We supply drives for conveyors, mixers and feeders in process plants.
We need a foot-mounted planetary gear motor as one unit, with its output shaft in line with the motor.

1. Quantity: 2,500 a year.
2. Output: 48 to 60 rpm at full load and at least 110 N m continuously, in either direction, 8 to 24 hours a day.
3. Side pull: customers fit sprockets. The output shaft must take 2,500 N at the middle of its free end, and its bearings must last 20,000 hours at that pull.
4. Existing couplings and bases: shaft end 28 mm diameter by 60 mm long, 8 x 7 mm key to DIN 6885, M10 tapped centre. The shaft axis is 100 mm above the base. Four M10 bolts, 130 mm apart lengthwise and 160 mm crosswise, are put in and tightened from above.
5. Room: 520 mm long, 220 mm wide, 265 mm high. Mass 35 kg at most, with one point for a hoist hook.
6. Supply: three-phase, 50 Hz, 380 V at most sites and 220 V at some; the fitter must be able to change over on site. Cable entry M20 x 1.5. Each site has a motor-protection switch.
7. Spare motors: plants keep stock IEC frame 80 motors with the B5 flange (up to 200 mm diameter, spigot 130 x 3.5 mm, four 12 mm holes on a 165 mm circle, shaft 19 x 40 mm with a 6 mm key). One of these must be able to replace ours.
8. Surroundings: dust and hosing down, IP55. Fingers must not reach moving parts; the customer guards the output shaft.
9. Service: with the unit on its base, the gear oil can be filled, checked and drained, and the output shaft's seal changed.

**Design reasoning**

**Power and ratio**

At the brief's worst corner, 110 N m at 60 rpm, the output is 110 x 6.28 = 691 W. With about 5 % lost in the gears and 16 W at the adapter's seal the motor must give 743 W, so I take 0.75 kW. A four-pole motor runs at about 1,400 rpm loaded and gives 750 / 146.6 = 5.1 N m. A six-pole motor would run near 930 rpm and need 7.7 N m, half as much again from the same core, so four poles it is.

From 1,400 rpm down to 60 is at least 23:1. One planetary stage can't do that: with three planets, neighbours touch at about 15:1. Two stages can. I give both the same ring of 107 teeth, module 1, so that one broach cuts one ring. Suns of 37 and 19 teeth give 1 + 107/37 = 3.89 and 1 + 107/19 = 6.63, together 25.8:1 and 54 rpm. Sun plus ring is 144 and 126, both divisible by three, so the planets sit evenly spaced. Torque is 5.1 x 25.8 = 132 N m before losses and 123 after them, so I rate the unit at 120 and size its parts for 125.

**Sharing the load among three planets**

In the output stage the pins sit at 31.5 mm radius. Each carries 125,000 / (3 x 31.5) = 1,323 N, so each mesh carries 661 N. On the 16 mm of tooth width that always meshes, the contact pressure between sun and planet is about 840 MPa (703 N normal force, relative radius 2.27 mm). Soft steel wouldn't last at that, so suns and planets are case-hardened 16MnCr5, hobbed before hardening. The ring is 42CrMo4, broached and nitrided. The cantilevered pins bend at their 12 mm spigots: 1,323 N x 10.15 mm gives 79 MPa.

These figures assume equal sharing. A bearing under the first carrier would fix its centre and let one planet take more than its share. I leave the bearing out: the carrier and the second sun float as one piece in their meshes, and bronze buttons at the sun's ends limit the travel to 0.5 mm each way.

The ring slides into the housing with 0.1 mm of play. Its reaction, about 120 N m, goes into two 8 mm round keys at 63 mm radius, 950 N each.

**The sprocket's pull**

The pull acts 49.5 mm ahead of the front output bearing's centre, and the two bearings are 37 mm apart. At 2,500 N the front one carries 2,500 x 86.5 / 37 = 5,845 N. A 6206 (19.5 kN) at this spacing would last about 11,400 hours. A 6207 (25.5 kN) gives (25.5 / 5.845)³ = 83 million turns, or 25,500 hours at 54 rpm.

The weakest place in the shaft's free end is the keyway's inner end. Taken as a plain 24 mm bar, it sees 37 MPa of bending and 46 MPa of torsion, together 88 MPa. Even trebled for the keyway's notch, that is 264 MPa, against a fatigue limit of about 450 MPa for quenched and tempered 42CrMo4. The seal track is hardened and ground.

I estimate that the pull tilts the shaft by about 2 mrad, still to be tested. A rigid output carrier would carry that into the teeth as 0.034 mm across their width. So this carrier sits on a 32-tooth spline with 0.12 mm of play and stays square to the ring.

**Housing, feet and motor face**

The housing is one grey iron sand casting with feet and a cored oil room. In aluminium, a 72 mm bearing seat warmed by 50 K would grow about 0.04 mm more than the bearing and let its outer ring creep. The barrel wall is about 7 mm at its thinnest. The casting carries draft, fillets and 2.5 mm of machining stock.

The motor flange could be cast onto the housing, but the ring gear would then need its own stop. A separate iron adapter does both jobs: its front spigot stops the ring and its rear recess takes the 130 mm motor spigot. The rear foot bolts lie under it, so I mill scallops that leave 40 mm above each heel.

Stock motors seldom have an oil-tight shaft seal, so a seal in the adapter's wall closes the oil room. The sun's 39 mm teeth must pass through its lip as the motor goes on, so it runs on a 45 mm sleeve, hardened and ground, which is bonded to the sun's hub after hobbing. Sealant round the shaft and in the keyway stops oil from creeping through the hub. Our motor keeps its own front seal as a second guard, packed with grease because no oil reaches it. The level hole's lower edge is 38.7 mm below the axis. The planets sweep to 54.5 mm and dip 16 mm, while the output bearings, 36 mm in radius, stay above the standing oil. They are sealed and greased for life.

**The motor**

The stator is 120 mm outside, 75 mm in the bore and 90 mm long, with 24 slots and a 0.3 mm air gap. Stampings of 0.5 mm electrical steel suit this volume. The rotor cage is gravity-cast into its core in A356, because our foundry doesn't pour pure aluminium. That raises the slip: at 1,400 rpm the rotor turns 750 x 100 / 1,400 = 54 W into heat. I size the bars and end rings for it.

An extruded frame would give the fins but not the terminal pedestal, so the frame is die-cast aluminium, as are both shields, the terminal box and its lid. The stator is shrunk in and pinned, since the hot frame loosens its grip. A moulded fan with straight blades works in both directions under a drawn steel cowl with 7.5 mm holes. Six studs with brass links allow star for 380 V and delta for 220 V.

Bearings, needle cages, seals, keys, circlips, plugs, eye bolt, terminal board and gland are bought.

**Building it from the back**

The output shaft goes into the housing with its bearings and spacer, followed by the circlip and, from the front, the seal. Next come the output carrier with its circlip, the ring gear, its keys and the output planets. The first stage goes in as a group, the adapter closes over it and its seal is pressed in from behind.

The motor is built apart: stator into frame, pin, front shield, rotor, rear shield, seals, fan and cowl, then the terminals and the first sun, which carries its sleeve and is set in sealant. The sun's tapered tooth ends find the planets as the motor slides onto four studs.

**Check against the brief**

1. 2,500 a year: the processes suit it; not costed.
2. Speed and torque: 54 rpm and 120 N m by calculation, in both directions. Loaded speed, current (estimated at 2 A on 380 V) and winding temperature in continuous duty are to be tested.
3. Side pull: met by calculation, 25,500 hours at the front bearing.
4. Shaft end, axis height and bolt pattern: met, with 28 x 60 mm, an 8 x 7 mm key and an M10 centre, the axis at 100 mm and the holes 130 x 160 mm apart. All four bolts go in from above: an M10 x 30 with its head needs 36 of the 40 mm over a rear heel. The rear bolts take only an open spanner.
5. Room: met, 464 x 198 x 237 mm. Mass: met at 30 kg, though the long core and thick legs make it heavy for its rating. Hoist point: met. From the parts' masses, the centre of mass lies about 135 mm behind the housing's front wall and 5 mm below the axis. A lug on the gear housing, 52 mm ahead of it, would let the motor end hang 27° low and swing into the fitter. So an M8 eye bolt, good for 140 kg, stands on the adapter, 7 mm ahead of that centre and 131 mm above it at the hook: the unit hangs about 3° out of level.
6. Supply: met, with links for both voltages and an M20 entry. The site's switch is set to 2 A at 380 V and, in delta, to √3 times that, about 3.5 A, at 220 V.
7. Stock motor: met by a four-pole spare of 0.75 kW (frame 80 also comes at 0.55 kW, too weak for 110 N m), with two jobs on the spare, which the manual sets out. The face and shaft match, and the adapter's seal keeps the oil in. First, our sun moves across with its sleeve and is set in fresh sealant. Second, a full 200 mm flange reaches the base exactly, where ours, at 198 mm, clears it by 1 mm. Shims under the feet would lift the axis off its 100 mm. So, unless the base ends at the heels, a flat 1 mm deep and 28 mm wide is filed on the bottom of the spare's rim, which gives it the same 1 mm.
8. IP55 and finger safety: to be tested. Ribs on the rear shield guard the cowl's open front.
9. Service: met. Fill, level and drain plugs are in the front wall, and the output seal comes out forwards. The motor comes off with the oil in, because the oil stands 11 mm below the opening in the adapter's wall. A few per cent stay behind at a change.

Nothing holds the load when the power is off: the shaft coasts and can be driven backwards. The brief doesn't ask for holding, but an inclined conveyor would need a brake. For that use the motor must get a spring-applied one, which has 56 mm of length left; its torque and length are to be worked out. A stock motor without a brake must not replace it there, or the load could run back. The model that follows has no brake, which bars only inclined conveyors.

design.py (build123d, millimetres) builds the pieces and their assembly, and ends with product, the parts list, where each made piece names the folder of its shop programs. Its other words: bodies: what moves as one, the first standing still; joins: how the copies of a body hold; joints: a tree, each at 0 in the pose drawn; couples: gears, screws, belts and cables; order: each copy with the way it comes from, and how far; show: about six seconds of the product at work; stands: false if it is held, hung or bolted down; mounted: what a wall, door or bench holds; planet: wheels on a carrier; in_place: wound, tied or threaded where it sits; yearly: how many are made in a year; spec: the ratings, loads, sizes and flows of such a product; harnesses: wires and cables with their ends, holds and runs, cut to length; fills: oil, gas, sand, potting or vacuum in a vessel, not drawn; tolerances: datums, sizes and fits that matter, by piece. Part 1 of 2:

FILE: design.py
"""Foot-mounted planetary gear motor, size 31.5: 0.75 kW, two stages, 25.8 : 1, 54 rpm, 120 N m.

Round pieces are built about Z, which runs from the output toward the fan; their Y is up.
A name that ends in _Z is a station on that axis, counted from the housing's front wall.
"""
from math import acos, atan2, cos, degrees, pi, radians, sin, sqrt, tan

from build123d import *


AXIS_HEIGHT = 100
SAND_STOCK = 2.5
DIE_STOCK, DIE_DRAFT = 0.6, 1.5
PRESS, SLIP, K6, RING_PLAY = 0.04, 0.04, 0.01, 0.1  # on the diameter: press fit, spigot, bearing seat, H8/f8 in the housing
P9 = 0.03  # a shaft's keyway grips its key
TRACK_UNDER = 0.06  # a seal's track is h11, so that the bearing passes without scoring it
KEYS = {28: (8, 7, 4, 3.3), 19: (6, 6, 3.5, 2.8)}  # DIN 6885: width, height, depth in shaft, depth in hub
CIRCLIPS = {14: (13.4, 1, 2.1), 16: (15.2, 1, 2.2), 34: (32.3, 1.5, 3.8),  # DIN 471: groove, thickness, band
            47: (49.5, 1.75, -4.4), 72: (75, 2.5, -6.4)}  # DIN 472
CLIP_PLAY = 0.1

# Motor face, IEC 80 B5
FLANGE_D = 198  # 200 at most; it clears the base
FLANGE_T, NUT_SEAT, SPIGOT_D, SPIGOT_H, STUD_CIRCLE, STUD_HOLE = 10, 7.5, 130, 3.5, 165, 12

# Housing
NOSE_Z, NOSE_D = -22, 92
BARREL_D, BARREL_DRAFT, PAD_W, PAD_TOP = 152, 2, 70, 78  # at the parting
WEB_Z, PARTING_Z, JOINT_Z, JOINT_D = 106, 112, 114, 188
BOSS_W, BOSS_DRAFT, BOSSES = 24, 3.5, {45: 60, 135: 60, 0: 79, 180: 79}  # angle: front end
FOOT_IN, FOOT_OUT, FOOT_T, FOOT_DRAFT, TOE_Z, LEG_Z, HEEL_Z = 54, 94, 16, 1.2, -16, 8, 140
FOOT_HOLE, FOOT_ACROSS, FOOT_HOLE_Z = 12, 160, (-3, 127)
HEEL_T, HEEL_SEAT_Z, SCALLOP_W, HEADROOM = 14, 115, 21, 40  # seat and room for an upright M10 x 30 in each heel
PLUG_D, PLUG_PITCH, PLUG_R, PLUG_ANGLES = 12, 1.5, 57, (90, 215, 270)  # fill, level, drain
PLUG_SEAT_D, PLUG_SEAT_Z = 22, 1.6  # the spot face clears the hexagon's corners
FRONT_WALL, HUB_END_Z = 10, 47
STUD_L, STUD_TAP, ADAPTER_TAP = 65, 19, 15
PLATE_W, PLATE_L, PLATE_R, PLATE_Z, PLATE_T = 55, 50, 1, 29.5, 0.46
RIVET_D, RIVET_HOLE_DEPTH, PLATE_HOLE = 2, 5, 2.5

# Adapter
GASKET_T, GASKET_GAP, ADAPTER_L, NECK_D, NECK = 0.4, 0.35, 25.3, 162, (6, 16)
ADAPTER_Z = JOINT_Z + GASKET_GAP
MOTOR_Z = JOINT_Z + (ADAPTER_L + 2 * GASKET_GAP)
ADAPTER_SPIGOT, ADAPTER_BORE, RECESS_DEPTH, SCREW_CIRCLE, COUNTERBORE = 3.8, 112, 4, 150, (11, 7)
ADAPTER_SEAL, SEAL_WALL, SEAL_LEDGE = (45, 62, 8), (3.5, 10.5, 15.5), 3  # DIN 3760; the wall's front, its back and its hub's back
EYE_Z, EYE_Y, EYE_TAP, EYE_SEAT_D = 128, 98, 17, 21  # M8 eye bolt, close to the centre of mass

# Output shaft and bearings
SHAFT_D, SHAFT_L, SHOULDER_Z, KEY_L, KEY_ANGLE = 28, 60, -24, 50, 45
SHAFT_END_Z = SHOULDER_Z - SHAFT_L
CENTRE_TAP = (10, 22)  # DIN 332 D M10 without its cone
CENTRE_DEPTH = 3.5
OUTPUT_SEAL = (35, 56, 8)  # DIN 3760
OUTPUT_BEARING, OUTPUT_BEARING_Z = (35, 72, 17), (-13, 24)  # 6207
HUB_Z = OUTPUT_BEARING_Z[1] + OUTPUT_BEARING[2]
BORE_CLIP_Z = HUB_Z + 0.2
SPLINE_TEETH, SPLINE_Z, SHAFT_CLIP_Z, SHAFT_TAIL_Z, RUN_OUT_D = 32, 50, 57.5, 61, 29
SPLINE_PLAY, CARRIER_FLOAT = 0.12, 0.2  # the output carrier stays square when an overhung load tilts the shaft

# Gears: first stage, output stage, both in one ring
MODULE, PRESSURE_ANGLE, THINNING, PLANETS = 1, 20, 0.06, 3
SUN_TEETH, PLANET_TEETH, RING_TEETH = (37, 19), (35, 44), 107
PLANET_W, CARRIER_FACE_Z, PLANET_CHAMFER, SUN_LEAD_IN = (10, 17), (97, 62), 0.5, 2
RING_D, RING_W, RING_Z, RING_ADDENDUM, RING_KEY_D, RING_KEY_L = 126, 47, 63, 0.8, 8, 20
RING_KEY_Z = RING_Z + RING_W - RING_KEY_L
CARRIER_D, CARRIER_T, CARRIER_HUB_D, PIN_PRESS = (99, 92), (10, 14), 44, 0.04  # the pins' upper limit
PIN_D, PIN_SPIGOT, PLANET_BORE, WASHER_D, WASHER_T, END_PLAY = 14, 12, 18, 26, 1.5, 0.3
FIRST_SUN_Z, FIRST_SUN_W, SUN_HUB_D, SET_SCREW_Z, SLEEVE_L = 98, 13, 30, 132, 16
SUN_STEP_D, SUN_BORE, BUTTON_D, BUTTON_T, BUTTON_SHANK, SUN_FLOAT = 20, 8, 15, 2.5, 8, 0.5

# Motor
MOTOR_SHAFT_D, MOTOR_SHAFT_L, MOTOR_KEY_L = 19, 40, 32  # IEC 80
MOTOR_TIP_Z = MOTOR_Z - MOTOR_SHAFT_L
SECOND_SUN_Z = SHAFT_TAIL_Z + SUN_FLOAT + BUTTON_T
SECOND_SUN_L = MOTOR_TIP_Z - SUN_FLOAT - BUTTON_T - SECOND_SUN_Z
FRAME_Z, FRAME_L, FRAME_D = 166, 136, 128
REAR_Z = FRAME_Z + FRAME_L
FIN_PITCH, FIN_T, FIN_CIRCLE, FIN_FLAT = 11, 2, 155, 74
FOOT_PAD_Z, FOOT_PAD_L, FOOT_PAD_FACE, FOOT_PAD_EDGE = (215, 265), 15, 66, 54
EAR_R, EAR_W, EAR_L, REAR_EAR_T = 71, 12, 8, 6
MOTOR_PLATE_L, MOTOR_PLATE_W, MOTOR_PLATE_R, MOTOR_PLATE_Z, MOTOR_RIVETS = 82, 44, 3, 247, 70
MOTOR_SEAL, MOTOR_BEARING, MOTOR_BEARING_Z, WAVE_T = (20, 35, 7), (20, 47, 14), (150, 306), 2  # DIN 3760, 6204
SHIELD_SPIGOT, REAR_SHIELD_L, EAR_TAP, SEAL_STOP_D = 4, 29, 10, 31
STATOR_D, STATOR_BORE, CORE_Z, CORE_L, STATOR_SLOTS, COIL_HEAD = 120, 75, 189, 90, 24, (39, 53, 21)
STATOR_STOP_D = 117  # the core is pushed home against this step
STATOR_PIN_D, STATOR_PIN_L, STATOR_PIN_HOLE = 4, 8, 3.5  # holds the core when the frame is hot
AIR_GAP, ROTOR_BORE, ROTOR_BARS, END_RING, BALANCE_PEGS = 0.3, 25, 22, (21, 36.9, 13), 8
ROTOR_STOCK = 0.25
BAR_ENDS, SKEW = {34.2: 5, 26: 2.6}, 360 / STATOR_SLOTS  # radius: width; the teeth between the bars are parallel
FAN_Z, FAN_D, FAN_H, FAN_BLADES, FAN_BORE, FAN_FLAT, FAN_HUB_L, FAN_WALL = 335, 130, 30, 9, 16, 6.5, 18, 2.5
FAN_PRESS, FAN_SEAT_L = 0.09, 8
MOTOR_TAIL_Z = FAN_Z + FAN_HUB_L + 4
COWL_Z, COWL_L, COWL_D, COWL_R, COWL_T, COWL_SCREW_Z, COWL_SCREW_ANGLE = 300, 80, 161, 12, 0.91, 312, 78
GRILLE_HOLE, GRILLE_PITCH, GRILLE_D = 7.5, 10, 124

# Terminal box: these pieces are built with Z up
BOX_Z, PEDESTAL_W, PEDESTAL_TOP, BOX_W, BOX_H, BOX_WALL = 217, 93, 87, 97, 34, 3
LID_W, LID_SCREWS, LID_RIM, LID_H, LID_TOP_W, LID_SKIRT = 104, 87, 4.5, 13.5, 84, 4
RUBBER_T, RUBBER_GAP = 1.5, 1.25
GLAND_D, GLAND_PITCH, ENTRY_OFFSET, ENTRY_H, ENTRY_FACE = 20, 1.5, 19, 15, 50
BOX_SCREWS, BOARD_SCREWS, EARTH_OFFSET, BOX_TAP = (48, 79), 18, 37, 10
BOARD, POST_PITCH, POST_COLLAR, POST_L = (36, 56, 10), 18, 3, 16
LINK_W, LINK_T, LINK_HOLE = 9, 0.76, 4.6
WINDOW_Z, WINDOW = 183, (32, 12)

UP = (Align.CENTER, Align.CENTER, Align.MIN)
DOWN = (Align.CENTER, Align.CENTER, Align.MAX)


def polar(radius, angle):
    return radius * cos(radians(angle)), radius * sin(radians(angle))


def around(radius, count, start=0):
    return [polar(radius, start + k * 360 / count) for k in range(count)]


def corners(width, length):
    return [(x * width / 2, y * length / 2) for x in (-1, 1) for y in (-1, 1)]


STUDS, ADAPTER_SCREWS = around(STUD_CIRCLE / 2, 4, 45), around(SCREW_CIRCLE / 2, 2)
EARS, RING_KEYS = around(EAR_R, 4), around(RING_D / 2, 2, 90)
PINS = [around(MODULE * (sun + planet) / 2, PLANETS) for sun, planet in zip(SUN_TEETH, PLANET_TEETH)]
PLUGS = [polar(PLUG_R, angle) for angle in PLUG_ANGLES]
FOOT_HOLES = [(side * FOOT_ACROSS / 2, z) for side in (-1, 1) for z in FOOT_HOLE_Z]
PLATE_RIVETS = corners(PLATE_W - 8, PLATE_L - 8)
MOTOR_PLATE_RIVETS = around(MOTOR_RIVETS / 2, 2)
BOARD_HOLES = around(BOARD_SCREWS / 2, 2, 90)
PEDESTAL_TAPS = [*corners(*BOX_SCREWS), *BOARD_HOLES, (0, EARTH_OFFSET)]
POSTS = {name: (side * POST_PITCH / 2, (k - 1) * POST_PITCH)
         for side, row in ((1, ("U1", "V1", "W1")), (-1, ("W2", "U2", "V2"))) for k, name in enumerate(row)}
LINK_HOLES = around(POST_PITCH / 2, 2, 90)
GRILLE = [(p.position.X, p.position.Y) for p in GridLocations(GRILLE_PITCH, GRILLE_PITCH, 12, 12) if p.position.length < GRILLE_D / 2]

PAD_FACE = Plane((0, PAD_TOP - (PARTING_Z - PLATE_Z) * tan(radians(BARREL_DRAFT)), PLATE_Z), (1, 0, 0), (0, *polar(1, -BARREL_DRAFT)))
PEDESTAL_FACE = Plane((0, PEDESTAL_TOP, BOX_Z - FRAME_Z), (-1, 0, 0), (0, 1, 0))
MOTOR_PLATE_FACE = Plane((-FIN_FLAT, 0, MOTOR_PLATE_Z - FRAME_Z), (0, 0, 1), (-1, 0, 0))
STATOR_PIN_FACE = Plane((0, STATOR_D / 2, CORE_L / 2), z_dir=(0, 1, 0))
FRAME_PIN_FACE = Plane((0, FRAME_D / 2, CORE_Z + CORE_L / 2 - FRAME_Z), z_dir=(0, 1, 0))
COWL_SCREW_FACES = [Plane((*polar(COWL_D / 2, a), 0), z_dir=(*polar(1, a), 0)) for a in range(COWL_SCREW_ANGLE, 360, 90)]


def outline(points, plane=Plane.XZ):
    """A sketch through points (u, v) or (u, v, corner radius)."""
    with BuildSketch(plane) as sketch:
        with BuildLine():
            Polyline([p[:2] for p in points], close=True)
        make_face()
        for u, v, radius in (p for p in points if len(p) == 3):
            fillet(sketch.vertices().sort_by_distance((u, v, 0))[0], radius)
    return sketch.sketch


def turned(profile, mode=Mode.ADD):
    """Revolves what lies between the axis and a profile of (r, z)."""
    revolve(outline([(0, profile[0][1]), *profile, (0, profile[-1][1])]), Axis.Z, mode=mode)


def drafted(sketch, length, angle, mode=Mode.ADD):
    """Extrudes a sketch with its sides leaning in."""
    solids = []
    for face in sketch.faces():
        base = Plane(face.center(), z_dir=face.normal_at() * length)
        prism = Solid.extrude(face, face.normal_at() * length)
        solids.append(prism.draft(prism.faces().filter_by(base, reverse=True), base, angle))
    add(solids, mode=mode)


def rounded(width, length, radius, *places):
    with BuildSketch(*places) as sketch:
        RectangleRounded(width, length, radius) if radius else Rectangle(width, length)
    return sketch.sketch


def holes(places, diameter, depth, face):
    """Holes that go into a face."""
    with Locations(face), Locations(*places):
        Cylinder(diameter / 2, depth, align=DOWN, mode=Mode.SUBTRACT)


def cored(places, diameter, depth, face):
    """Tapered holes that the die's pins leave."""
    with Locations(face), Locations(*places):
        Cone(diameter / 2 - depth * tan(radians(DIE_DRAFT)), diameter / 2, depth, align=DOWN, mode=Mode.SUBTRACT)


def facing_back(z):
    return Plane.XY.offset(z)


def facing_front(z):
    return Plane((0, 0, z), (-1, 0, 0), (0, 0, -1))


def circlip_groove(size, z):
    groove, thickness, band = CIRCLIPS[size]
    with BuildSketch(Plane.XZ) as section:
        with Locations((groove / 2 + band / 2, z)):
            Rectangle(abs(band), thickness + CLIP_PLAY, align=(Align.CENTER, Align.MIN))
    revolve(section.sketch, Axis.Z, mode=Mode.SUBTRACT)


def gear(teeth, addendum=1, dedendum=1.25, thinning=THINNING, turn=0):
    """An involute spur outline with a tooth on +X."""
    pitch = MODULE * teeth / 2
    base, tip, root = pitch * cos(radians(PRESSURE_ANGLE)), pitch + addendum * MODULE, pitch - dedendum * MODULE
    start = max(base, root)

    def involute(r):
        return tan(acos(base / r)) - acos(base / r)

    def flank(r, tooth, side):
        half = (pi * MODULE / 2 - thinning) / (2 * pitch) + involute(pitch) - involute(max(r, base))
        return polar(r, turn + tooth * 360 / teeth + side * degrees(half))

    edges = []
    for k in range(teeth):
        for side in (-1, 1):
            edges.append(Edge.make_three_point_arc(*(flank(r, k, side) for r in (start, (start + tip) / 2, tip))))
            if root < base:
                edges.append(Edge.make_line(flank(root, k, side), flank(base, k, side)))
        edges += [Edge.make_three_point_arc(flank(tip, k, -1), flank(tip, k, 0), flank(tip, k, 1)),
                  Edge.make_three_point_arc(flank(root, k, 1), flank(root, k + 0.5, 0), flank(root, k + 1, -1))]
    return Face(Wire(edges))


def tip_d(teeth):
    return MODULE * (teeth + 2)


# ---- Gear unit

HOUSING_BORE = [(OUTPUT_SEAL[1] / 2, NOSE_Z - SAND_STOCK - 1), (OUTPUT_SEAL[1] / 2, OUTPUT_BEARING_Z[0] - 1),
                (32, OUTPUT_BEARING_Z[0] - 1), (32, OUTPUT_BEARING_Z[0]), (OUTPUT_BEARING[1] / 2, OUTPUT_BEARING_Z[0]),
                (OUTPUT_BEARING[1] / 2, HUB_END_Z - 0.5), (OUTPUT_BEARING[1] / 2 + 0.5, HUB_END_Z), (47, HUB_END_Z), (47, HUB_END_Z + SAND_STOCK + 1)]
RING_SEAT = [(RING_D / 2, RING_Z), (RING_D / 2, JOINT_Z - 0.5), (RING_D / 2 + 0.5, JOINT_Z)]
OIL_ROOM = [(OUTPUT_SEAL[1] / 2 - SAND_STOCK, NOSE_Z - SAND_STOCK), (OUTPUT_SEAL[1] / 2 - SAND_STOCK, OUTPUT_BEARING_Z[0] + 2),
            (OUTPUT_BEARING[1] / 2 - SAND_STOCK, OUTPUT_BEARING_Z[0] + 2, 2), (OUTPUT_BEARING[1] / 2 - SAND_STOCK, HUB_END_Z + SAND_STOCK),
            (44, HUB_END_Z + SAND_STOCK, 2), (46, FRONT_WALL, 3), (65.5, FRONT_WALL, 3), (66.5, RING_Z - 8, 3), (57, RING_Z - 8, 2),
            (57, RING_Z + SAND_STOCK), (RING_D / 2 - SAND_STOCK, RING_Z + SAND_STOCK, 2),
            (RING_D / 2 - SAND_STOCK, JOINT_Z + SAND_STOCK)]


def housing_foot():
    """One foot with its slanted leg and the web up to the flange, drafted both ways from the parting."""
    top, sole = FOOT_T - AXIS_HEIGHT, -AXIS_HEIGHT - 2 * SAND_STOCK
    section = outline([(FOOT_IN, sole), (FOOT_OUT, sole), (FOOT_OUT, top), (FOOT_IN, top)], facing_back(PARTING_Z))
    leg = [(29, -62), (FOOT_IN - 0.5, top - 6, 10), (FOOT_IN + 0.5, top - 14), (82, top - 14), (82, top - 0.3), (70, top + 0.6, 12),
           (55, -57, 9), (60, -40), (45, -45)]
    web = [(40, -60), (FOOT_IN + 7, top - 3), (FOOT_OUT - 0.5, top - 3), (81, -46, 30), (87, -26), (70, -20)]
    cove = [(top - 4, WEB_Z - 18), (top - 0.8, WEB_Z - 18), (top + 0.3, WEB_Z, 14), (0, WEB_Z), (0, PARTING_Z), (top - 4, PARTING_Z)]
    with BuildPart() as foot:
        drafted(outline(web, facing_back(PARTING_Z)), -25, BARREL_DRAFT)
        extrude(outline(cove, Plane.YZ), FOOT_OUT, both=True, mode=Mode.INTERSECT)
        for end, draft in ((TOE_Z, FOOT_DRAFT), (HEEL_Z, BARREL_DRAFT)):
            with BuildPart() as half:
                drafted(section, end - PARTING_Z, draft)
                fillet(half.edges().sort_by_distance((FOOT_OUT, (top + sole) / 2, end))[0], 12)
                fillet([e for e in half.faces().sort_by(Axis.Y)[-1].edges() if abs(e.center().Z - PARTING_Z) > 1], 2.5)
        drafted(outline(leg, facing_back(PARTING_Z)), LEG_Z - PARTING_Z, FOOT_DRAFT)
        with BuildPart() as boss:  # for the lower stud
            drafted(rounded(32, 36, 11, Pos(52.5, -55, PARTING_Z)), -38, BOSS_DRAFT)
            fillet(boss.faces().sort_by(Axis.Z)[0].edges(), 7.5)
    return foot.part


def housing_blank():
    """The casting's outside, before its oil room is cored."""
    rim, foot = JOINT_D / 2, housing_foot()
    with BuildPart() as blank:
        # barrel, with the pad for the rating plate
        with BuildSketch(facing_front(PARTING_Z), mode=Mode.PRIVATE) as barrel:
            Circle(BARREL_D / 2)
            Rectangle(PAD_W, PAD_TOP, align=(Align.CENTER, Align.MIN))
            fillet(barrel.vertices().group_by(Axis.Y)[-2], 3)
            fillet(barrel.vertices().group_by(Axis.Y)[-1], 8.5)
        drafted(barrel.sketch, PARTING_Z, BARREL_DRAFT)
        fillet(blank.faces().sort_by(Axis.Z)[0].edges(), 4)
        # nose
        turned([(NOSE_D / 2 - 4, NOSE_Z - SAND_STOCK, 11), (NOSE_D / 2 - 1, 1)])
        fillet(blank.edges(Select.NEW), 2.5)
        # screw bosses
        for angle, end in BOSSES.items():
            with BuildPart() as boss:
                drafted(rounded(28, BOSS_W, 9, Rot(Z=angle) * Pos(rim - 14.6, 0, PARTING_Z)), end - PARTING_Z, BOSS_DRAFT)
                fillet(boss.faces().sort_by(Axis.Z)[0].edges(), 4)
            fillet(blank.edges(Select.NEW).filter_by_position(Axis.Z, 0, PARTING_Z - 1), 2.5)
        add([foot, foot.mirror(Plane.YZ)])
        # flange
        turned([(BARREL_D / 2 - 2, WEB_Z - 16), (BARREL_D / 2 + 0.5, WEB_Z, 9), (rim - 0.2, WEB_Z, 1.5), (rim, PARTING_Z), (rim - 0.2, JOINT_Z + SAND_STOCK)])
        # blends inside the legs and under the lower bosses
        for x, y, z in ((34, -67, 60), (62, -70, 85)):
            fillet([blank.edges().sort_by_distance((side * x, y, z))[0] for side in (-1, 1)], 2.5)
    return blank.part


def make_housing():
    blank = housing_blank()
    with BuildPart() as housing:
        add(blank)
        turned(OIL_ROOM, Mode.SUBTRACT)
        turned([*RING_SEAT, (JOINT_D / 2 + 2, JOINT_Z), (JOINT_D / 2 + 2, HEEL_Z)], Mode.SUBTRACT)
        turned(HOUSING_BORE, Mode.SUBTRACT)
        turned([(OUTPUT_SEAL[1] / 2 + 0.6, NOSE_Z), (OUTPUT_SEAL[1] / 2, NOSE_Z + 1)], Mode.SUBTRACT)
        circlip_groove(OUTPUT_BEARING[1], BORE_CLIP_Z)
        split(bisect_by=facing_back(NOSE_Z))
        split(bisect_by=Plane.ZX.offset(-AXIS_HEIGHT))
        with Locations((0, HEEL_T - AXIS_HEIGHT, HEEL_SEAT_Z)):
            Box(2 * FOOT_OUT, FOOT_T, HEEL_Z, align=(Align.CENTER, Align.MIN, Align.MIN), mode=Mode.SUBTRACT)
        holes(RING_KEYS, RING_KEY_D, JOINT_Z - RING_KEY_Z, facing_back(JOINT_Z))
        holes(FOOT_HOLES, FOOT_HOLE, FOOT_T + 1, Plane.XZ.offset(AXIS_HEIGHT))
        holes(STUDS, 10, STUD_TAP, facing_back(JOINT_Z))
        holes(ADAPTER_SCREWS, 6, ADAPTER_TAP, facing_back(JOINT_Z))
        holes(PLUGS, PLUG_D, FRONT_WALL + 3, facing_back(FRONT_WALL + 3))
        holes(PLUGS, PLUG_SEAT_D, 3, facing_back(PLUG_SEAT_Z))
        holes(PLATE_RIVETS, RIVET_D, RIVET_HOLE_DEPTH, PAD_FACE)
    return housing.part


ADAPTER_FRONT = [((RING_D - RING_PLAY) / 2 - 0.5, -ADAPTER_SPIGOT), ((RING_D - RING_PLAY) / 2, 0.5 - ADAPTER_SPIGOT), ((RING_D - RING_PLAY) / 2, 0),
                 (JOINT_D / 2 - 1, 0), (JOINT_D / 2, 1), (JOINT_D / 2, NECK[0] + 1)]
ADAPTER_REAR = [(FLANGE_D / 2, NECK[0] + 1), (FLANGE_D / 2, ADAPTER_L - 1), (FLANGE_D / 2 - 1, ADAPTER_L)]
ADAPTER_RECESS = [(SPIGOT_D / 2, ADAPTER_L - RECESS_DEPTH), (SPIGOT_D / 2, ADAPTER_L - 0.5), (SPIGOT_D / 2 + 0.5, ADAPTER_L)]
SEAL_HOLE_R, ADAPTER_SEAL_STOP = ADAPTER_SEAL[1] / 2 - 3.5, SEAL_WALL[0] + SEAL_LEDGE
ADAPTER_SEAL_SEAT = [(SEAL_HOLE_R, SEAL_WALL[0] - 1), (SEAL_HOLE_R, ADAPTER_SEAL_STOP), (ADAPTER_SEAL[1] / 2, ADAPTER_SEAL_STOP),
                     (ADAPTER_SEAL[1] / 2, SEAL_WALL[2] - 1), (ADAPTER_SEAL[1] / 2 + 0.6, SEAL_WALL[2]),
                     (45, SEAL_WALL[2]), (45, SEAL_WALL[2] + SAND_STOCK + 1)]
EYE_FACE = Plane((0, EYE_Y, EYE_Z - ADAPTER_Z), z_dir=(0, 1, 0))
SCALLOP_ROOF = Plane((0, HEEL_T + HEADROOM - AXIS_HEIGHT, FOOT_HOLE_Z[1] - ADAPTER_Z), (1, 0, 0), (0, -1, 0))


def adapter_blank():
    s, front, back = SAND_STOCK, -ADAPTER_SPIGOT - SAND_STOCK, ADAPTER_L + SAND_STOCK
    with BuildPart() as blank:
        revolve(outline([(ADAPTER_BORE / 2 + 0.7, front), (RING_D / 2 + s, front), (RING_D / 2 + s + 0.3, -s, 2), (JOINT_D / 2 + s, -s),
                         (JOINT_D / 2 + s + 0.3, NECK[0], 4), (NECK_D / 2, NECK[0], 3), (NECK_D / 2, NECK[1], 4),
                         (FLANGE_D / 2 + s + 0.4, NECK[1]), (FLANGE_D / 2 + s, back), (ADAPTER_BORE / 2 + 5, back), (ADAPTER_BORE / 2, NECK[1]),
                         (ADAPTER_BORE / 2 - 0.3, SEAL_WALL[1], 3), (38.4, SEAL_WALL[1], 3), (38, SEAL_WALL[2] + s),
                         (SEAL_HOLE_R - s - 0.5, SEAL_WALL[2] + s), (SEAL_HOLE_R - s, SEAL_WALL[0]), (ADAPTER_BORE / 2, SEAL_WALL[0], 3)]), Axis.Z)
        with BuildSketch(facing_back(NECK[0] - 2)):  # blocks round the studs and on top
            with PolarLocations(STUD_CIRCLE / 2, 4, 45):
                Rectangle(20, BOSS_W)
            with Locations((0, NECK_D / 2 - 1)):
                Rectangle(40, 14)
            Circle(JOINT_D / 2 - 0.5, mode=Mode.INTERSECT)
            with Locations((0, NECK_D / 2 - 1)):  # for the eye bolt
                Rectangle(24, 21, align=(Align.CENTER, Align.MIN))
        extrude(amount=NECK[1] - NECK[0] + 2)
    return blank.part


def make_adapter():
    blank = adapter_blank()
    with BuildPart() as adapter:
        add(blank)
        turned([*ADAPTER_FRONT, *ADAPTER_REAR], Mode.INTERSECT)
        turned(ADAPTER_RECESS, Mode.SUBTRACT)
        turned(ADAPTER_SEAL_SEAT, Mode.SUBTRACT)
        holes([(0, 0)], EYE_SEAT_D, 2, EYE_FACE.offset(2))
        holes([(0, 0)], 8, EYE_TAP, EYE_FACE)
        holes(STUDS, 11, ADAPTER_L, facing_back(ADAPTER_L))
        holes(ADAPTER_SCREWS, 6.6, ADAPTER_L, facing_back(ADAPTER_L))
        holes(ADAPTER_SCREWS, *COUNTERBORE, facing_back(ADAPTER_L))
        with BuildSketch(SCALLOP_ROOF), PolarLocations(FOOT_ACROSS / 2 + SCALLOP_W, 2):
            SlotCenterToCenter(2 * SCALLOP_W, SCALLOP_W)
        extrude(amount=HEADROOM, mode=Mode.SUBTRACT)
    return adapter.part


def make_joint_gasket():
    with BuildPart() as gasket:
        Cylinder(JOINT_D / 2, GASKET_T, align=UP)
        Hole(SPIGOT_D / 2 + 0.5)
        holes(STUDS, 10.8, GASKET_T, facing_back(GASKET_T))
        holes(ADAPTER_SCREWS, 7, GASKET_T, facing_back(GASKET_T))
    return gasket.part


TRACK_R, SEAT_R, SPLINE_R = (OUTPUT_SEAL[0] - TRACK_UNDER) / 2, (OUTPUT_BEARING[0] + K6) / 2, tip_d(SPLINE_TEETH) / 2
COLLAR_Z = OUTPUT_BEARING_Z[0] + OUTPUT_BEARING[2]
OUTPUT_SHAFT = [(r, z - SHAFT_END_Z) for r, z in [
    (SHAFT_D / 2 - 1.5, SHAFT_END_Z), (SHAFT_D / 2, SHAFT_END_Z + 1.5), (SHAFT_D / 2, SHOULDER_Z), (TRACK_R - 1.5, SHOULDER_Z),
    (TRACK_R, SHOULDER_Z + 2.6), (TRACK_R, OUTPUT_BEARING_Z[0] - 0.5), (SEAT_R, OUTPUT_BEARING_Z[0]),
    (SEAT_R, COLLAR_Z), (21, COLLAR_Z), (21, OUTPUT_BEARING_Z[1]), (SEAT_R, OUTPUT_BEARING_Z[1]),
    (SEAT_R, HUB_Z - 1.5), (SEAT_R - 0.5, HUB_Z - 0.5), (RUN_OUT_D / 2, HUB_Z - 0.5), (RUN_OUT_D / 2, SPLINE_Z), (SPLINE_R, SPLINE_Z),
    (SPLINE_R, SHAFT_TAIL_Z - 0.5), (SPLINE_R - 0.5, SHAFT_TAIL_Z)]]


def make_output_shaft():
    width, height, depth, _ = KEYS[SHAFT_D]
    with BuildPart() as shaft:
        turned(OUTPUT_SHAFT)
        with BuildSketch(facing_back(SPLINE_Z - SHAFT_END_Z)):
            Circle(SPLINE_R + 1)
            add(gear(SPLINE_TEETH, addendum=1.2, thinning=0), mode=Mode.SUBTRACT)
        extrude(amount=SHAFT_TAIL_Z - SPLINE_Z, mode=Mode.SUBTRACT)
        circlip_groove(2 * SPLINE_R, SHAFT_CLIP_Z - SHAFT_END_Z)
        with BuildSketch(Plane.YZ.offset(SHAFT_D / 2 - depth)):
            SlotOverall(2 * KEY_L, width - P9, rotation=90)
        extrude(amount=height, mode=Mode.SUBTRACT)
        holes([(0, 0)], *CENTRE_TAP, facing_front(0))
        with Locations((0, 0, SHAFT_TAIL_Z - SHAFT_END_Z)):  # it is hobbed and ground between centres
            Cone(0, CENTRE_DEPTH * tan(radians(30)), CENTRE_DEPTH, align=DOWN, mode=Mode.SUBTRACT)
    return shaft.part


BEARING_SPACER = (64, OUTPUT_BEARING[1] - 0.3, OUTPUT_BEARING_Z[1] - COLLAR_Z)


def make_bearing_spacer():
    return make_tube(*BEARING_SPACER)


CARRIER_SPLINES = [gear(SUN_TEETH[1], 0.5, 0.5, THINNING + 0.02), gear(SPLINE_TEETH, 1.15, 0.75, -SPLINE_PLAY)]
CARRIER_BORES = [MODULE * (SUN_TEETH[1] - 1), MODULE * (SPLINE_TEETH - 1.5)]


def carrier_rim(stage):
    r, t = CARRIER_D[stage] / 2, CARRIER_T[stage]
    return [(r - 0.5, -t), (r, 0.5 - t), (r, -0.5), (r - 0.5, 0)]


CARRIER_END = HUB_Z + CARRIER_FLOAT - CARRIER_FACE_Z[1]
CARRIER_HUB = [(CARRIER_HUB_D / 2 - 0.5, CARRIER_END), (CARRIER_HUB_D / 2, CARRIER_END + 0.5), (CARRIER_HUB_D / 2, -CARRIER_T[1])]
CLIP_RECESS = (45, CARRIER_FACE_Z[1] - SHAFT_CLIP_Z + CLIP_PLAY)


def make_carrier(stage):
    """Its origin is in the face that the planets run on."""
    with BuildPart() as carrier:
        turned([*(CARRIER_HUB if stage else []), *carrier_rim(stage)])
        if stage:
            holes([(0, 0)], *CLIP_RECESS, Plane.XY)
        extrude(CARRIER_SPLINES[stage], CARRIER_D[stage], both=True, mode=Mode.SUBTRACT)
        holes(PINS[stage], PIN_SPIGOT, CARRIER_T[stage], Plane.XY)
    return carrier.part


PIN_CLIP = [width + 2 * WASHER_T + END_PLAY for width in PLANET_W]


def pin_profile(stage):
    spigot, journal, foot, top = (PIN_SPIGOT + PIN_PRESS) / 2, PIN_D / 2, 0.5 - CARRIER_T[stage], PIN_CLIP[stage] + 2.7
    return [(spigot - 0.4, foot), (spigot, foot + 1), (spigot, 0), (journal, 0), (journal, top - 0.4), (journal - 0.4, top)]


def make_pin(stage):
    with BuildPart() as pin:
        turned(pin_profile(stage))
        circlip_groove(PIN_D, PIN_CLIP[stage])
    return pin.part


def planet_profile(stage):
    tip, width = tip_d(PLANET_TEETH[stage]) / 2, PLANET_W[stage]
    return [(tip - PLANET_CHAMFER, 0), (tip, PLANET_CHAMFER), (tip, width - PLANET_CHAMFER), (tip - PLANET_CHAMFER, width)]


def make_planet(stage):
    with BuildPart() as planet:
        extrude(gear(PLANET_TEETH[stage], addendum=1.1), PLANET_W[stage], dir=(0, 0, 1))
        turned(planet_profile(stage), Mode.INTERSECT)
        Hole(PLANET_BORE / 2)
    return planet.part


RING_SPACES, RING_BORE = gear(RING_TEETH, 1.25, RING_ADDENDUM, -THINNING, 180), MODULE * (RING_TEETH - 2 * RING_ADDENDUM)
RING_GROOVE = (RING_KEY_D + RING_PLAY, RING_KEY_L + 0.5)


def make_ring_gear():
    with BuildPart() as ring:
        Cylinder((RING_D - RING_PLAY) / 2, RING_W, align=UP)
        chamfer(ring.edges().filter_by(GeomType.CIRCLE), 0.5)
        holes(RING_KEYS, *RING_GROOVE, facing_back(RING_W))
        extrude(RING_SPACES, RING_W, dir=(0, 0, 1), mode=Mode.SUBTRACT)
    return ring.part


SUN_TIP_R = tip_d(SUN_TEETH[0]) / 2
FIRST_SUN = [(SUN_TIP_R - SUN_LEAD_IN * tan(radians(30)), 0), (SUN_TIP_R, SUN_LEAD_IN), (SUN_TIP_R, FIRST_SUN_W)]


def make_first_sun():
    """Its tapered tooth ends find the planets as the motor goes on."""
    width, _, _, depth = KEYS[MOTOR_SHAFT_D]
    with BuildPart() as sun:
        extrude(gear(SUN_TEETH[0], addendum=1.1, turn=180), FIRST_SUN_W, dir=(0, 0, 1))
        turned(FIRST_SUN, Mode.INTERSECT)
        Cylinder(SUN_HUB_D / 2, MOTOR_Z - FIRST_SUN_Z, align=UP)
        Hole(MOTOR_SHAFT_D / 2)
        with Locations((MOTOR_SHAFT_D / 2, 0)):
            Box(2 * depth, width, MOTOR_Z - FIRST_SUN_Z, align=UP, mode=Mode.SUBTRACT)
        holes([(SET_SCREW_Z - FIRST_SUN_Z, 0)], 5, SUN_HUB_D / 2, Plane.ZX.offset(SUN_HUB_D / 2))
    return sun.part


SLEEVE_R = (ADAPTER_SEAL[0] - TRACK_UNDER) / 2
SEAL_SLEEVE = [(SLEEVE_R - 1.8, 0), (SLEEVE_R, 3.2), (SLEEVE_R, SLEEVE_L - 0.5), (SLEEVE_R - 0.5, SLEEVE_L)]


def make_seal_sleeve():
    """The adapter's seal runs on it; its taper opens the lip as the motor goes on."""
    with BuildPart() as sleeve:
        turned(SEAL_SLEEVE)
        Hole(SUN_HUB_D / 2)
    return sleeve.part


SUN_STEP = CARRIER_FACE_Z[0] - CARRIER_T[0] - SECOND_SUN_Z
SECOND_SUN = [(tip_d(SUN_TEETH[1]) / 2 - 0.5, 0), (tip_d(SUN_TEETH[1]) / 2, 0.5), (tip_d(SUN_TEETH[1]) / 2, SUN_STEP),
              ((SUN_STEP_D + PRESS) / 2, SUN_STEP), ((SUN_STEP_D + PRESS) / 2, SECOND_SUN_L - 0.5), (SUN_STEP_D / 2 - 0.5, SECOND_SUN_L)]


def make_second_sun():
    """Its teeth, turned down at one end, are the spline in the first carrier."""
    with BuildPart() as sun:
        extrude(gear(SUN_TEETH[1], addendum=1.1), SECOND_SUN_L, dir=(0, 0, 1))
        turned(SECOND_SUN, Mode.INTERSECT)
        Hole(SUN_BORE / 2)
    return sun.part


BUTTON = [((SUN_BORE + PRESS) / 2 - 0.4, -BUTTON_SHANK), ((SUN_BORE + PRESS) / 2, 1 - BUTTON_SHANK), ((SUN_BORE + PRESS) / 2, 0),
          (BUTTON_D / 2, 0), (BUTTON_D / 2, BUTTON_T)]


def make_thrust_button():
    with BuildPart() as button:
        turned(BUTTON)
    return button.part


def rating_plate(width, length, radius, rivets):
    with BuildPart() as plate:
        with BuildSketch():
            RectangleRounded(width, length, radius)
        extrude(amount=PLATE_T)
        holes(rivets, PLATE_HOLE, PLATE_T, facing_back(PLATE_T))
    return plate.part


def make_gear_plate():
    return rating_plate(PLATE_W, PLATE_L, PLATE_R, PLATE_RIVETS)


def make_motor_plate():
    return rating_plate(MOTOR_PLATE_L, MOTOR_PLATE_W, MOTOR_PLATE_R, MOTOR_PLATE_RIVETS)


# ---- Motor

def frame_quarter():
    """Fins, ears and foot pads on the +X side, drafted for that side's slide."""
    draft, length = tan(radians(DIE_DRAFT)), FRAME_L + 2 * DIE_STOCK

    def rib(y, tip, half):
        return outline([(0, y - half - tip * draft), (tip, y - half), (tip, y + half), (0, y + half + tip * draft)], facing_back(-DIE_STOCK))

    with BuildPart() as quarter:
        for y in (side * k * FIN_PITCH for side in (-1, 1) for k in range(1, 5)):
            extrude(rib(y, min(FIN_FLAT, sqrt(FIN_CIRCLE ** 2 / 4 - y * y)), FIN_T / 2), length)
        for z in (0, length - EAR_L - DIE_STOCK):
            extrude(Pos(Z=z) * rib(0, EAR_R + EAR_W / 2, EAR_W / 2 - 0.5), EAR_L + DIE_STOCK)
        pad_face = Plane.YZ.offset(FOOT_PAD_FACE)
        for side, z in ((side, z - FRAME_Z) for side in (-1, 1) for z in FOOT_PAD_Z):
            drafted(pad_face * Pos(side * (FOOT_PAD_EDGE - 10.5), z) * rounded(21, FOOT_PAD_L, 0), -26, -DIE_DRAFT)
            drafted(pad_face * Pos(side * (FOOT_PAD_EDGE - 15.5), z) * rounded(6, FOOT_PAD_L - 4, 2.5), -22, DIE_DRAFT, Mode.SUBTRACT)
            cored([(side * (FOOT_PAD_EDGE - 6), z)], 6, 22, pad_face)
        extrude(outline([(0, 0), (FRAME_D, -FRAME_D), (FRAME_D, FRAME_D)], facing_back(-DIE_STOCK)), length, mode=Mode.INTERSECT)
        Cylinder(FRAME_D / 2 - 1, 3 * length, mode=Mode.SUBTRACT)
    return quarter.part


def pedestal_opening(boss_d=11, bosses=corners(*BOX_SCREWS)):
    with BuildSketch() as opening:
        RectangleRounded(PEDESTAL_W - 2 * BOX_WALL, PEDESTAL_W - 2 * BOX_WALL, 5)
        for x, y in bosses:
            SlotCenterPoint((x, 1.2 * y), (x, y), boss_d, mode=Mode.SUBTRACT)
    return opening.sketch


STATOR_STOP = CORE_Z + CORE_L - FRAME_Z
FRAME_CORE = [(STATOR_D / 2 - 0.4, -DIE_STOCK), (STATOR_D / 2 - 1.55, STATOR_STOP - 1.5), (STATOR_STOP_D / 2 - 0.4, STATOR_STOP),
              (STATOR_STOP_D / 2 - 0.8, FRAME_L + DIE_STOCK)]


def frame_blank():
    quarter, opening = frame_quarter(), pedestal_opening(8, [*corners(*BOX_SCREWS), (0, EARTH_OFFSET)])
    barrel = [(FRAME_D / 2, -DIE_STOCK), (FRAME_D / 2, FRAME_L + DIE_STOCK)]
    with BuildPart() as well:
        drafted(PEDESTAL_FACE * opening, -40, 0.8)
        turned(barrel, Mode.SUBTRACT)
    with BuildPart() as blank:
        # the outer top fins lean on the pedestal, as no die steel fits between
        drafted(rounded(PEDESTAL_W + 2 * FIN_T, PEDESTAL_W - 12, 0, PEDESTAL_FACE.offset(-23)), -20, -1)
        with Locations((0, 0, FOOT_PAD_Z[0] - FRAME_Z)):
            Box(FRAME_D, 2 * FRAME_D, FOOT_PAD_L - 2, mode=Mode.SUBTRACT)
        turned(barrel)
        with PolarLocations(0, 4):
            add(quarter)
        drafted(rounded(PEDESTAL_W, PEDESTAL_W, 8, PEDESTAL_FACE), -44, -1)
        add(well.part, mode=Mode.SUBTRACT)
        with Locations(PEDESTAL_FACE), Locations(*BOARD_HOLES):
            Cone(4.4, 4, 25, align=DOWN)
        with Locations(MOTOR_PLATE_FACE), Locations(*MOTOR_PLATE_RIVETS):
            Cone(3.4, 3, 12, align=DOWN)
        turned(FRAME_CORE, Mode.SUBTRACT)
        drafted(Pos(0, FRAME_D / 2 + 1, WINDOW_Z - FRAME_Z) * rounded(*WINDOW, 4, Plane.XZ), 10, 3, Mode.SUBTRACT)  # for the winding's leads
    return blank.part


FRAME_BORE = [(STATOR_D / 2 + 0.5, 0), (STATOR_D / 2, 0.5), (STATOR_D / 2, STATOR_STOP), (STATOR_STOP_D / 2, STATOR_STOP),
              (STATOR_STOP_D / 2, FRAME_L + 0.45)]


def make_motor_frame():
    blank = frame_blank()
    with BuildPart() as frame:
        add(blank)
        Cylinder(FRAME_D, FRAME_L, align=UP, mode=Mode.INTERSECT)
        turned(FRAME_BORE, Mode.SUBTRACT)
        holes(EARS, 5.5, EAR_L, facing_back(EAR_L))
        holes(EARS, 5, EAR_L, facing_back(FRAME_L))
        holes(PEDESTAL_TAPS, 4, BOX_TAP, PEDESTAL_FACE)
        holes(MOTOR_PLATE_RIVETS, RIVET_D, RIVET_HOLE_DEPTH, MOTOR_PLATE_FACE)
        holes([(0, 0)], STATOR_PIN_D, STATOR_PIN_L, FRAME_PIN_FACE.offset(1))
    return frame.part


SHIELD_L, SHIELD_R = FRAME_Z - MOTOR_Z, (STATOR_D - SLIP) / 2
FRONT_STOP, FRONT_SEAT, FRONT_HUB = MOTOR_SEAL[2] + 0.5, MOTOR_BEARING_Z[0] - MOTOR_Z, SHIELD_L + 3
FRONT_CLIP = FRONT_SEAT + MOTOR_BEARING[2] + CLIP_PLAY
FLANGE_SHIELD_FRONT = [((SPIGOT_D - SLIP) / 2 - 0.5, -SPIGOT_H), ((SPIGOT_D - SLIP) / 2, 0.5 - SPIGOT_H), ((SPIGOT_D - SLIP) / 2, 0),
                       (FLANGE_D / 2 - 0.5, 0), (FLANGE_D / 2, 0.5), (FLANGE_D / 2, FLANGE_T + 1)]
FLANGE_SHIELD_REAR = [(EAR_R + 8, SHIELD_L), (SHIELD_R, SHIELD_L), (SHIELD_R, SHIELD_L + SHIELD_SPIGOT - 0.5), (SHIELD_R - 0.5, SHIELD_L + SHIELD_SPIGOT)]
FLANGE_SHIELD_BORE = [(MOTOR_BEARING[1] / 2, FRONT_SEAT), (MOTOR_BEARING[1] / 2, FRONT_HUB - 0.5), (MOTOR_BEARING[1] / 2 + 0.5, FRONT_HUB)]
FRONT_SEAL_SEAT = [(MOTOR_SEAL[1] / 2 + 0.4, -DIE_STOCK), (MOTOR_SEAL[1] / 2, 0.5), (MOTOR_SEAL[1] / 2, FRONT_STOP)]  # DIN 3760


def flange_shield_blank():
    s, seal, seat, rim, top = DIE_STOCK, MOTOR_SEAL[1] / 2, MOTOR_BEARING[1] / 2, FLANGE_D / 2, SHIELD_L + SHIELD_SPIGOT + DIE_STOCK
    with BuildPart() as blank:
        revolve(outline([
            (seal - 0.4, -s), (seal + 3.5, -s), (seal + 3.8, 6, 1.5), (SPIGOT_D / 2 - 4.5, 6, 2), (SPIGOT_D / 2 - 4, -SPIGOT_H - s),
            (SPIGOT_D / 2 + s, -SPIGOT_H - s), (SPIGOT_D / 2 + 0.8, -s, 0.8), (rim + 0.8, -s), (rim + 0.5, FLANGE_T), (rim - 3.5, FLANGE_T),
            (rim - 4, 5, 1.5), (FRAME_D / 2 + 0.5, 5, 2), (FRAME_D / 2 - 1.5, FLANGE_T + 2), (FRAME_D / 2 - 1.9, SHIELD_L + s),
            (SHIELD_R + 0.8, SHIELD_L + s, 0.8), (SHIELD_R + s, top), (SHIELD_R - 2.5, top), (SHIELD_R - 3, FLANGE_T, 2), (seat + 4.4, FLANGE_T, 2),
            (seat + 4, FRONT_HUB), (seat - 0.3, FRONT_HUB), (seat - 0.8, FRONT_SEAT + s, 0.8), (SEAL_STOP_D / 2 + 0.3, FRONT_SEAT + s),
            (SEAL_STOP_D / 2, FRONT_STOP - s), (seal - 0.8, FRONT_STOP - s)]), Axis.Z)
        nut_seats = [Pos(Z=4.5) * place for place in PolarLocations(STUD_CIRCLE / 2 + 1.5, 4, 45)]
        drafted(rounded(27, 23, 8, *nut_seats), NUT_SEAT - 4.5, 3)
        cored(STUDS, STUD_HOLE - 1, NUT_SEAT + s, facing_back(NUT_SEAT))
        drafted(rounded(9, 4, 0, *[Pos(Z=4.5) * place for place in PolarLocations(EAR_R - 5.3, 4)]), SHIELD_L + s - 4.5, 1)
        with Locations(facing_back(4.5)), Locations(*EARS):
            Cone(5.5, 5, SHIELD_L + s - 4.5, align=UP)
        cored(EARS, 3.8, 9, facing_back(SHIELD_L + s))
        cored(EARS, 5, 10, facing_front(-s))
    return blank.part


def make_flange_shield():
    blank = flange_shield_blank()
    with BuildPart() as shield:
        add(blank)
        turned([*FLANGE_SHIELD_FRONT, *FLANGE_SHIELD_REAR], Mode.INTERSECT)
        turned(FLANGE_SHIELD_BORE, Mode.SUBTRACT)
        turned(FRONT_SEAL_SEAT, Mode.SUBTRACT)
        circlip_groove(MOTOR_BEARING[1], FRONT_CLIP)
        holes(STUDS, STUD_HOLE, NUT_SEAT, facing_back(NUT_SEAT))
        holes(EARS, 5, EAR_TAP, facing_back(SHIELD_L))
    return shield.part


REAR_SEAT = MOTOR_BEARING_Z[1] + MOTOR_BEARING[2] + WAVE_T - REAR_Z
REAR_STOP, REAR_SPIGOT_R, COWL_SEAT_R = REAR_SHIELD_L - MOTOR_SEAL[2], (STATOR_STOP_D - SLIP) / 2, COWL_D / 2 - COWL_T - 0.05
REAR_SHIELD_FRONT = [(REAR_SPIGOT_R - 0.5, -SHIELD_SPIGOT), (REAR_SPIGOT_R, 0.5 - SHIELD_SPIGOT), (REAR_SPIGOT_R, 0), (COWL_SEAT_R, 0), (COWL_SEAT_R, 17)]
REAR_SHIELD_BORE = [(MOTOR_BEARING[1] / 2 + 0.5, 2), (MOTOR_BEARING[1] / 2, 2.5), (MOTOR_BEARING[1] / 2, REAR_SEAT)]
REAR_SEAL_SEAT = [(MOTOR_SEAL[1] / 2, REAR_STOP), (MOTOR_SEAL[1] / 2, REAR_SHIELD_L - 1.1), (MOTOR_SEAL[1] / 2 + 0.4, REAR_SHIELD_L)]  # DIN 3760


def rear_shield_blank():
    s, seal, seat, foot = DIE_STOCK, MOTOR_SEAL[1] / 2, MOTOR_BEARING[1] / 2, -SHIELD_SPIGOT - DIE_STOCK
    with BuildPart() as blank:
        revolve(outline([
            (seal - 0.4, REAR_SHIELD_L), (seal - 0.8, REAR_STOP + s), (SEAL_STOP_D / 2, REAR_STOP + s), (SEAL_STOP_D / 2 + 0.3, REAR_SEAT - s),
            (seat - 0.8, REAR_SEAT - s), (seat - 0.4, 2), (seat + 4, 2), (seat + 4.4, 12, 2), (REAR_SPIGOT_R - 3, 12, 3),
            (REAR_SPIGOT_R - 2.5, foot), (REAR_SPIGOT_R + s, foot), (REAR_SPIGOT_R + 0.8, -s), (FRAME_D / 2 - 1.5, -s), (FRAME_D / 2 - 3.5, 16, 6),
            (seat + 4, 16, 1.5), (seat + 3.7, 24, 1), (seal + 4.5, 24, 1), (seal + 4.2, REAR_SHIELD_L)]), Axis.Z)
        ears = [Pos(Z=-s) * place for place in PolarLocations(COWL_SEAT_R - 9.5, 4)]
        drafted(rounded(21, EAR_W, 1, *ears), REAR_EAR_T + s, 3)
        posts = [Pos(Z=-s) * place for place in PolarLocations(COWL_SEAT_R - 9.5, 4, COWL_SCREW_ANGLE)]
        drafted(rounded(21, 9, 1.5, *posts), 15, DIE_DRAFT)  # posts for the cowl
        guards = [Pos(Z=-s) * place for place in PolarLocations(COWL_SEAT_R - 11, 4, 45)]
        drafted(rounded(17, 3, 1, *guards), REAR_EAR_T + s, DIE_DRAFT)  # keep fingers from the fan
    return blank.part


def make_rear_shield():
    blank = rear_shield_blank()
    with BuildPart() as shield:
        add(blank)
        turned([*REAR_SHIELD_FRONT, (COWL_SEAT_R, REAR_SHIELD_L)], Mode.INTERSECT)
        turned(REAR_SHIELD_BORE, Mode.SUBTRACT)
        turned(REAR_SEAL_SEAT, Mode.SUBTRACT)
        holes(EARS, 5.5, REAR_EAR_T, facing_back(REAR_EAR_T))
        for face in COWL_SCREW_FACES:
            holes([(0, 0)], 4, BOX_TAP, Pos(Z=COWL_SCREW_Z - REAR_Z) * face.location)
    return shield.part


STATOR_SLOT = [(38.6, -2.6), (51, -4.3, 2.5), (51, 4.3, 2.5), (38.6, 2.6)]
SHRINK_FIT = 0.1


def stator_stack():
    slot = outline(STATOR_SLOT, Plane.XY)
    with BuildPart() as core:
        with BuildSketch():
            Circle((STATOR_D + SHRINK_FIT) / 2)
            Circle(STATOR_BORE / 2, mode=Mode.SUBTRACT)
            with PolarLocations(0, STATOR_SLOTS):
                add(slot, mode=Mode.SUBTRACT)
            with PolarLocations(STATOR_BORE / 2, STATOR_SLOTS):
                Rectangle(4, 2.5, mode=Mode.SUBTRACT)
        extrude(amount=CORE_L)
    return core.part


def make_stator_core():
    stack = stator_stack()
    with BuildPart() as core:
        add(stack)
        holes([(0, 0)], STATOR_PIN_D, STATOR_PIN_HOLE + 1, STATOR_PIN_FACE.offset(1))
    return core.part


def make_winding():
    inner, outer, height = COIL_HEAD
    slot = outline(STATOR_SLOT, Plane.XY)
    with BuildPart() as winding:  # three phases with their slot liners, wedges and lacing as one body
        with BuildSketch():
            with PolarLocations(0, STATOR_SLOTS):
                add(slot)
        extrude(amount=CORE_L)
        for z, end in ((0, -height), (CORE_L, CORE_L + height)):
            revolve(outline([(inner - 0.7, z), (outer - 2.5, z), (outer, (z + end) / 2, 20), (outer, end, 5), (inner, end, 5)]), Axis.Z)
    return winding.part


def rotor_bars():
    """Tapered bars, skewed by one stator slot."""
    (outer, wide), (inner, narrow) = BAR_ENDS.items()
    flank = degrees(acos((narrow - wide) / 2 / (outer - inner)))
    with BuildSketch() as section:
        with BuildLine():
            top, root = CenterArc((outer, 0), wide / 2, -flank, 2 * flank), CenterArc((inner, 0), narrow / 2, flank, 360 - 2 * flank)
            Line(top @ 1, root @ 0)
            Line(root @ 1, top @ 0)
        make_face()
    bar = Solid.extrude_linear_with_rotation(section.face(), (0, 0, 0), (0, 0, CORE_L), SKEW)
    return [Rot(Z=k * 360 / ROTOR_BARS) * bar for k in range(ROTOR_BARS)]


def make_rotor_core(stock=0):
    bars = rotor_bars()
    with BuildPart() as core:
        Cylinder(STATOR_BORE / 2 - AIR_GAP + stock, CORE_L, align=UP)
        Hole(ROTOR_BORE / 2 - stock)
        add(bars, mode=Mode.SUBTRACT)
    return core.part


def end_rings():
    """Their pegs take the balancing washers."""
    inner, outer, height = END_RING
    with BuildPart() as rings:
        revolve(outline([(inner, 0), (outer, 0), (outer - 0.3, -height, 1), (inner + 0.7, -height, 1)]), Axis.Z)
        with Locations(facing_front(-height)), PolarLocations((inner + outer) / 2, BALANCE_PEGS, 180 / BALANCE_PEGS):
            Cone(2.3, 2, 5, align=UP)
        mirror(about=facing_back(CORE_L / 2))
    return rings.part


def make_rotor_cage():
    bars, rings = rotor_bars(), end_rings()
    with BuildPart() as cage:
        add(rings)
        add(bars)
    return cage.part


JOURNAL_R, CORE_SEAT_R, SUN_SEAT_R = (MOTOR_BEARING[0] + K6) / 2, (ROTOR_BORE + 0.06) / 2, (MOTOR_SHAFT_D + K6) / 2
MOTOR_TRACK_R = (MOTOR_SEAL[0] - TRACK_UNDER) / 2
MOTOR_COLLAR_Z, JOURNAL_END_Z = (z + MOTOR_BEARING[2] for z in MOTOR_BEARING_Z)

MOTOR_SHAFT = [(r, z - MOTOR_TIP_Z) for r, z in [
    (SUN_SEAT_R - 0.5, MOTOR_TIP_Z), (SUN_SEAT_R, MOTOR_TIP_Z + 1), (SUN_SEAT_R, MOTOR_Z), (MOTOR_TRACK_R, MOTOR_Z + 1),
    (MOTOR_TRACK_R, MOTOR_BEARING_Z[0] - 0.5), (JOURNAL_R, MOTOR_BEARING_Z[0]), (JOURNAL_R, MOTOR_COLLAR_Z),
    (13.5, MOTOR_COLLAR_Z), (13.5, CORE_Z), (CORE_SEAT_R, CORE_Z), (CORE_SEAT_R, CORE_Z + CORE_L), (12.2, CORE_Z + CORE_L + 1),
    (12.2, MOTOR_BEARING_Z[1]), (JOURNAL_R, MOTOR_BEARING_Z[1]), (JOURNAL_R, JOURNAL_END_Z), (MOTOR_TRACK_R, JOURNAL_END_Z + 0.5),
    (MOTOR_TRACK_R, FAN_Z - 2), (MOTOR_TRACK_R - 0.8, FAN_Z), (FAN_BORE / 2, FAN_Z),
    (FAN_BORE / 2, MOTOR_TAIL_Z - 1), (FAN_BORE / 2 - 0.5, MOTOR_TAIL_Z)]]
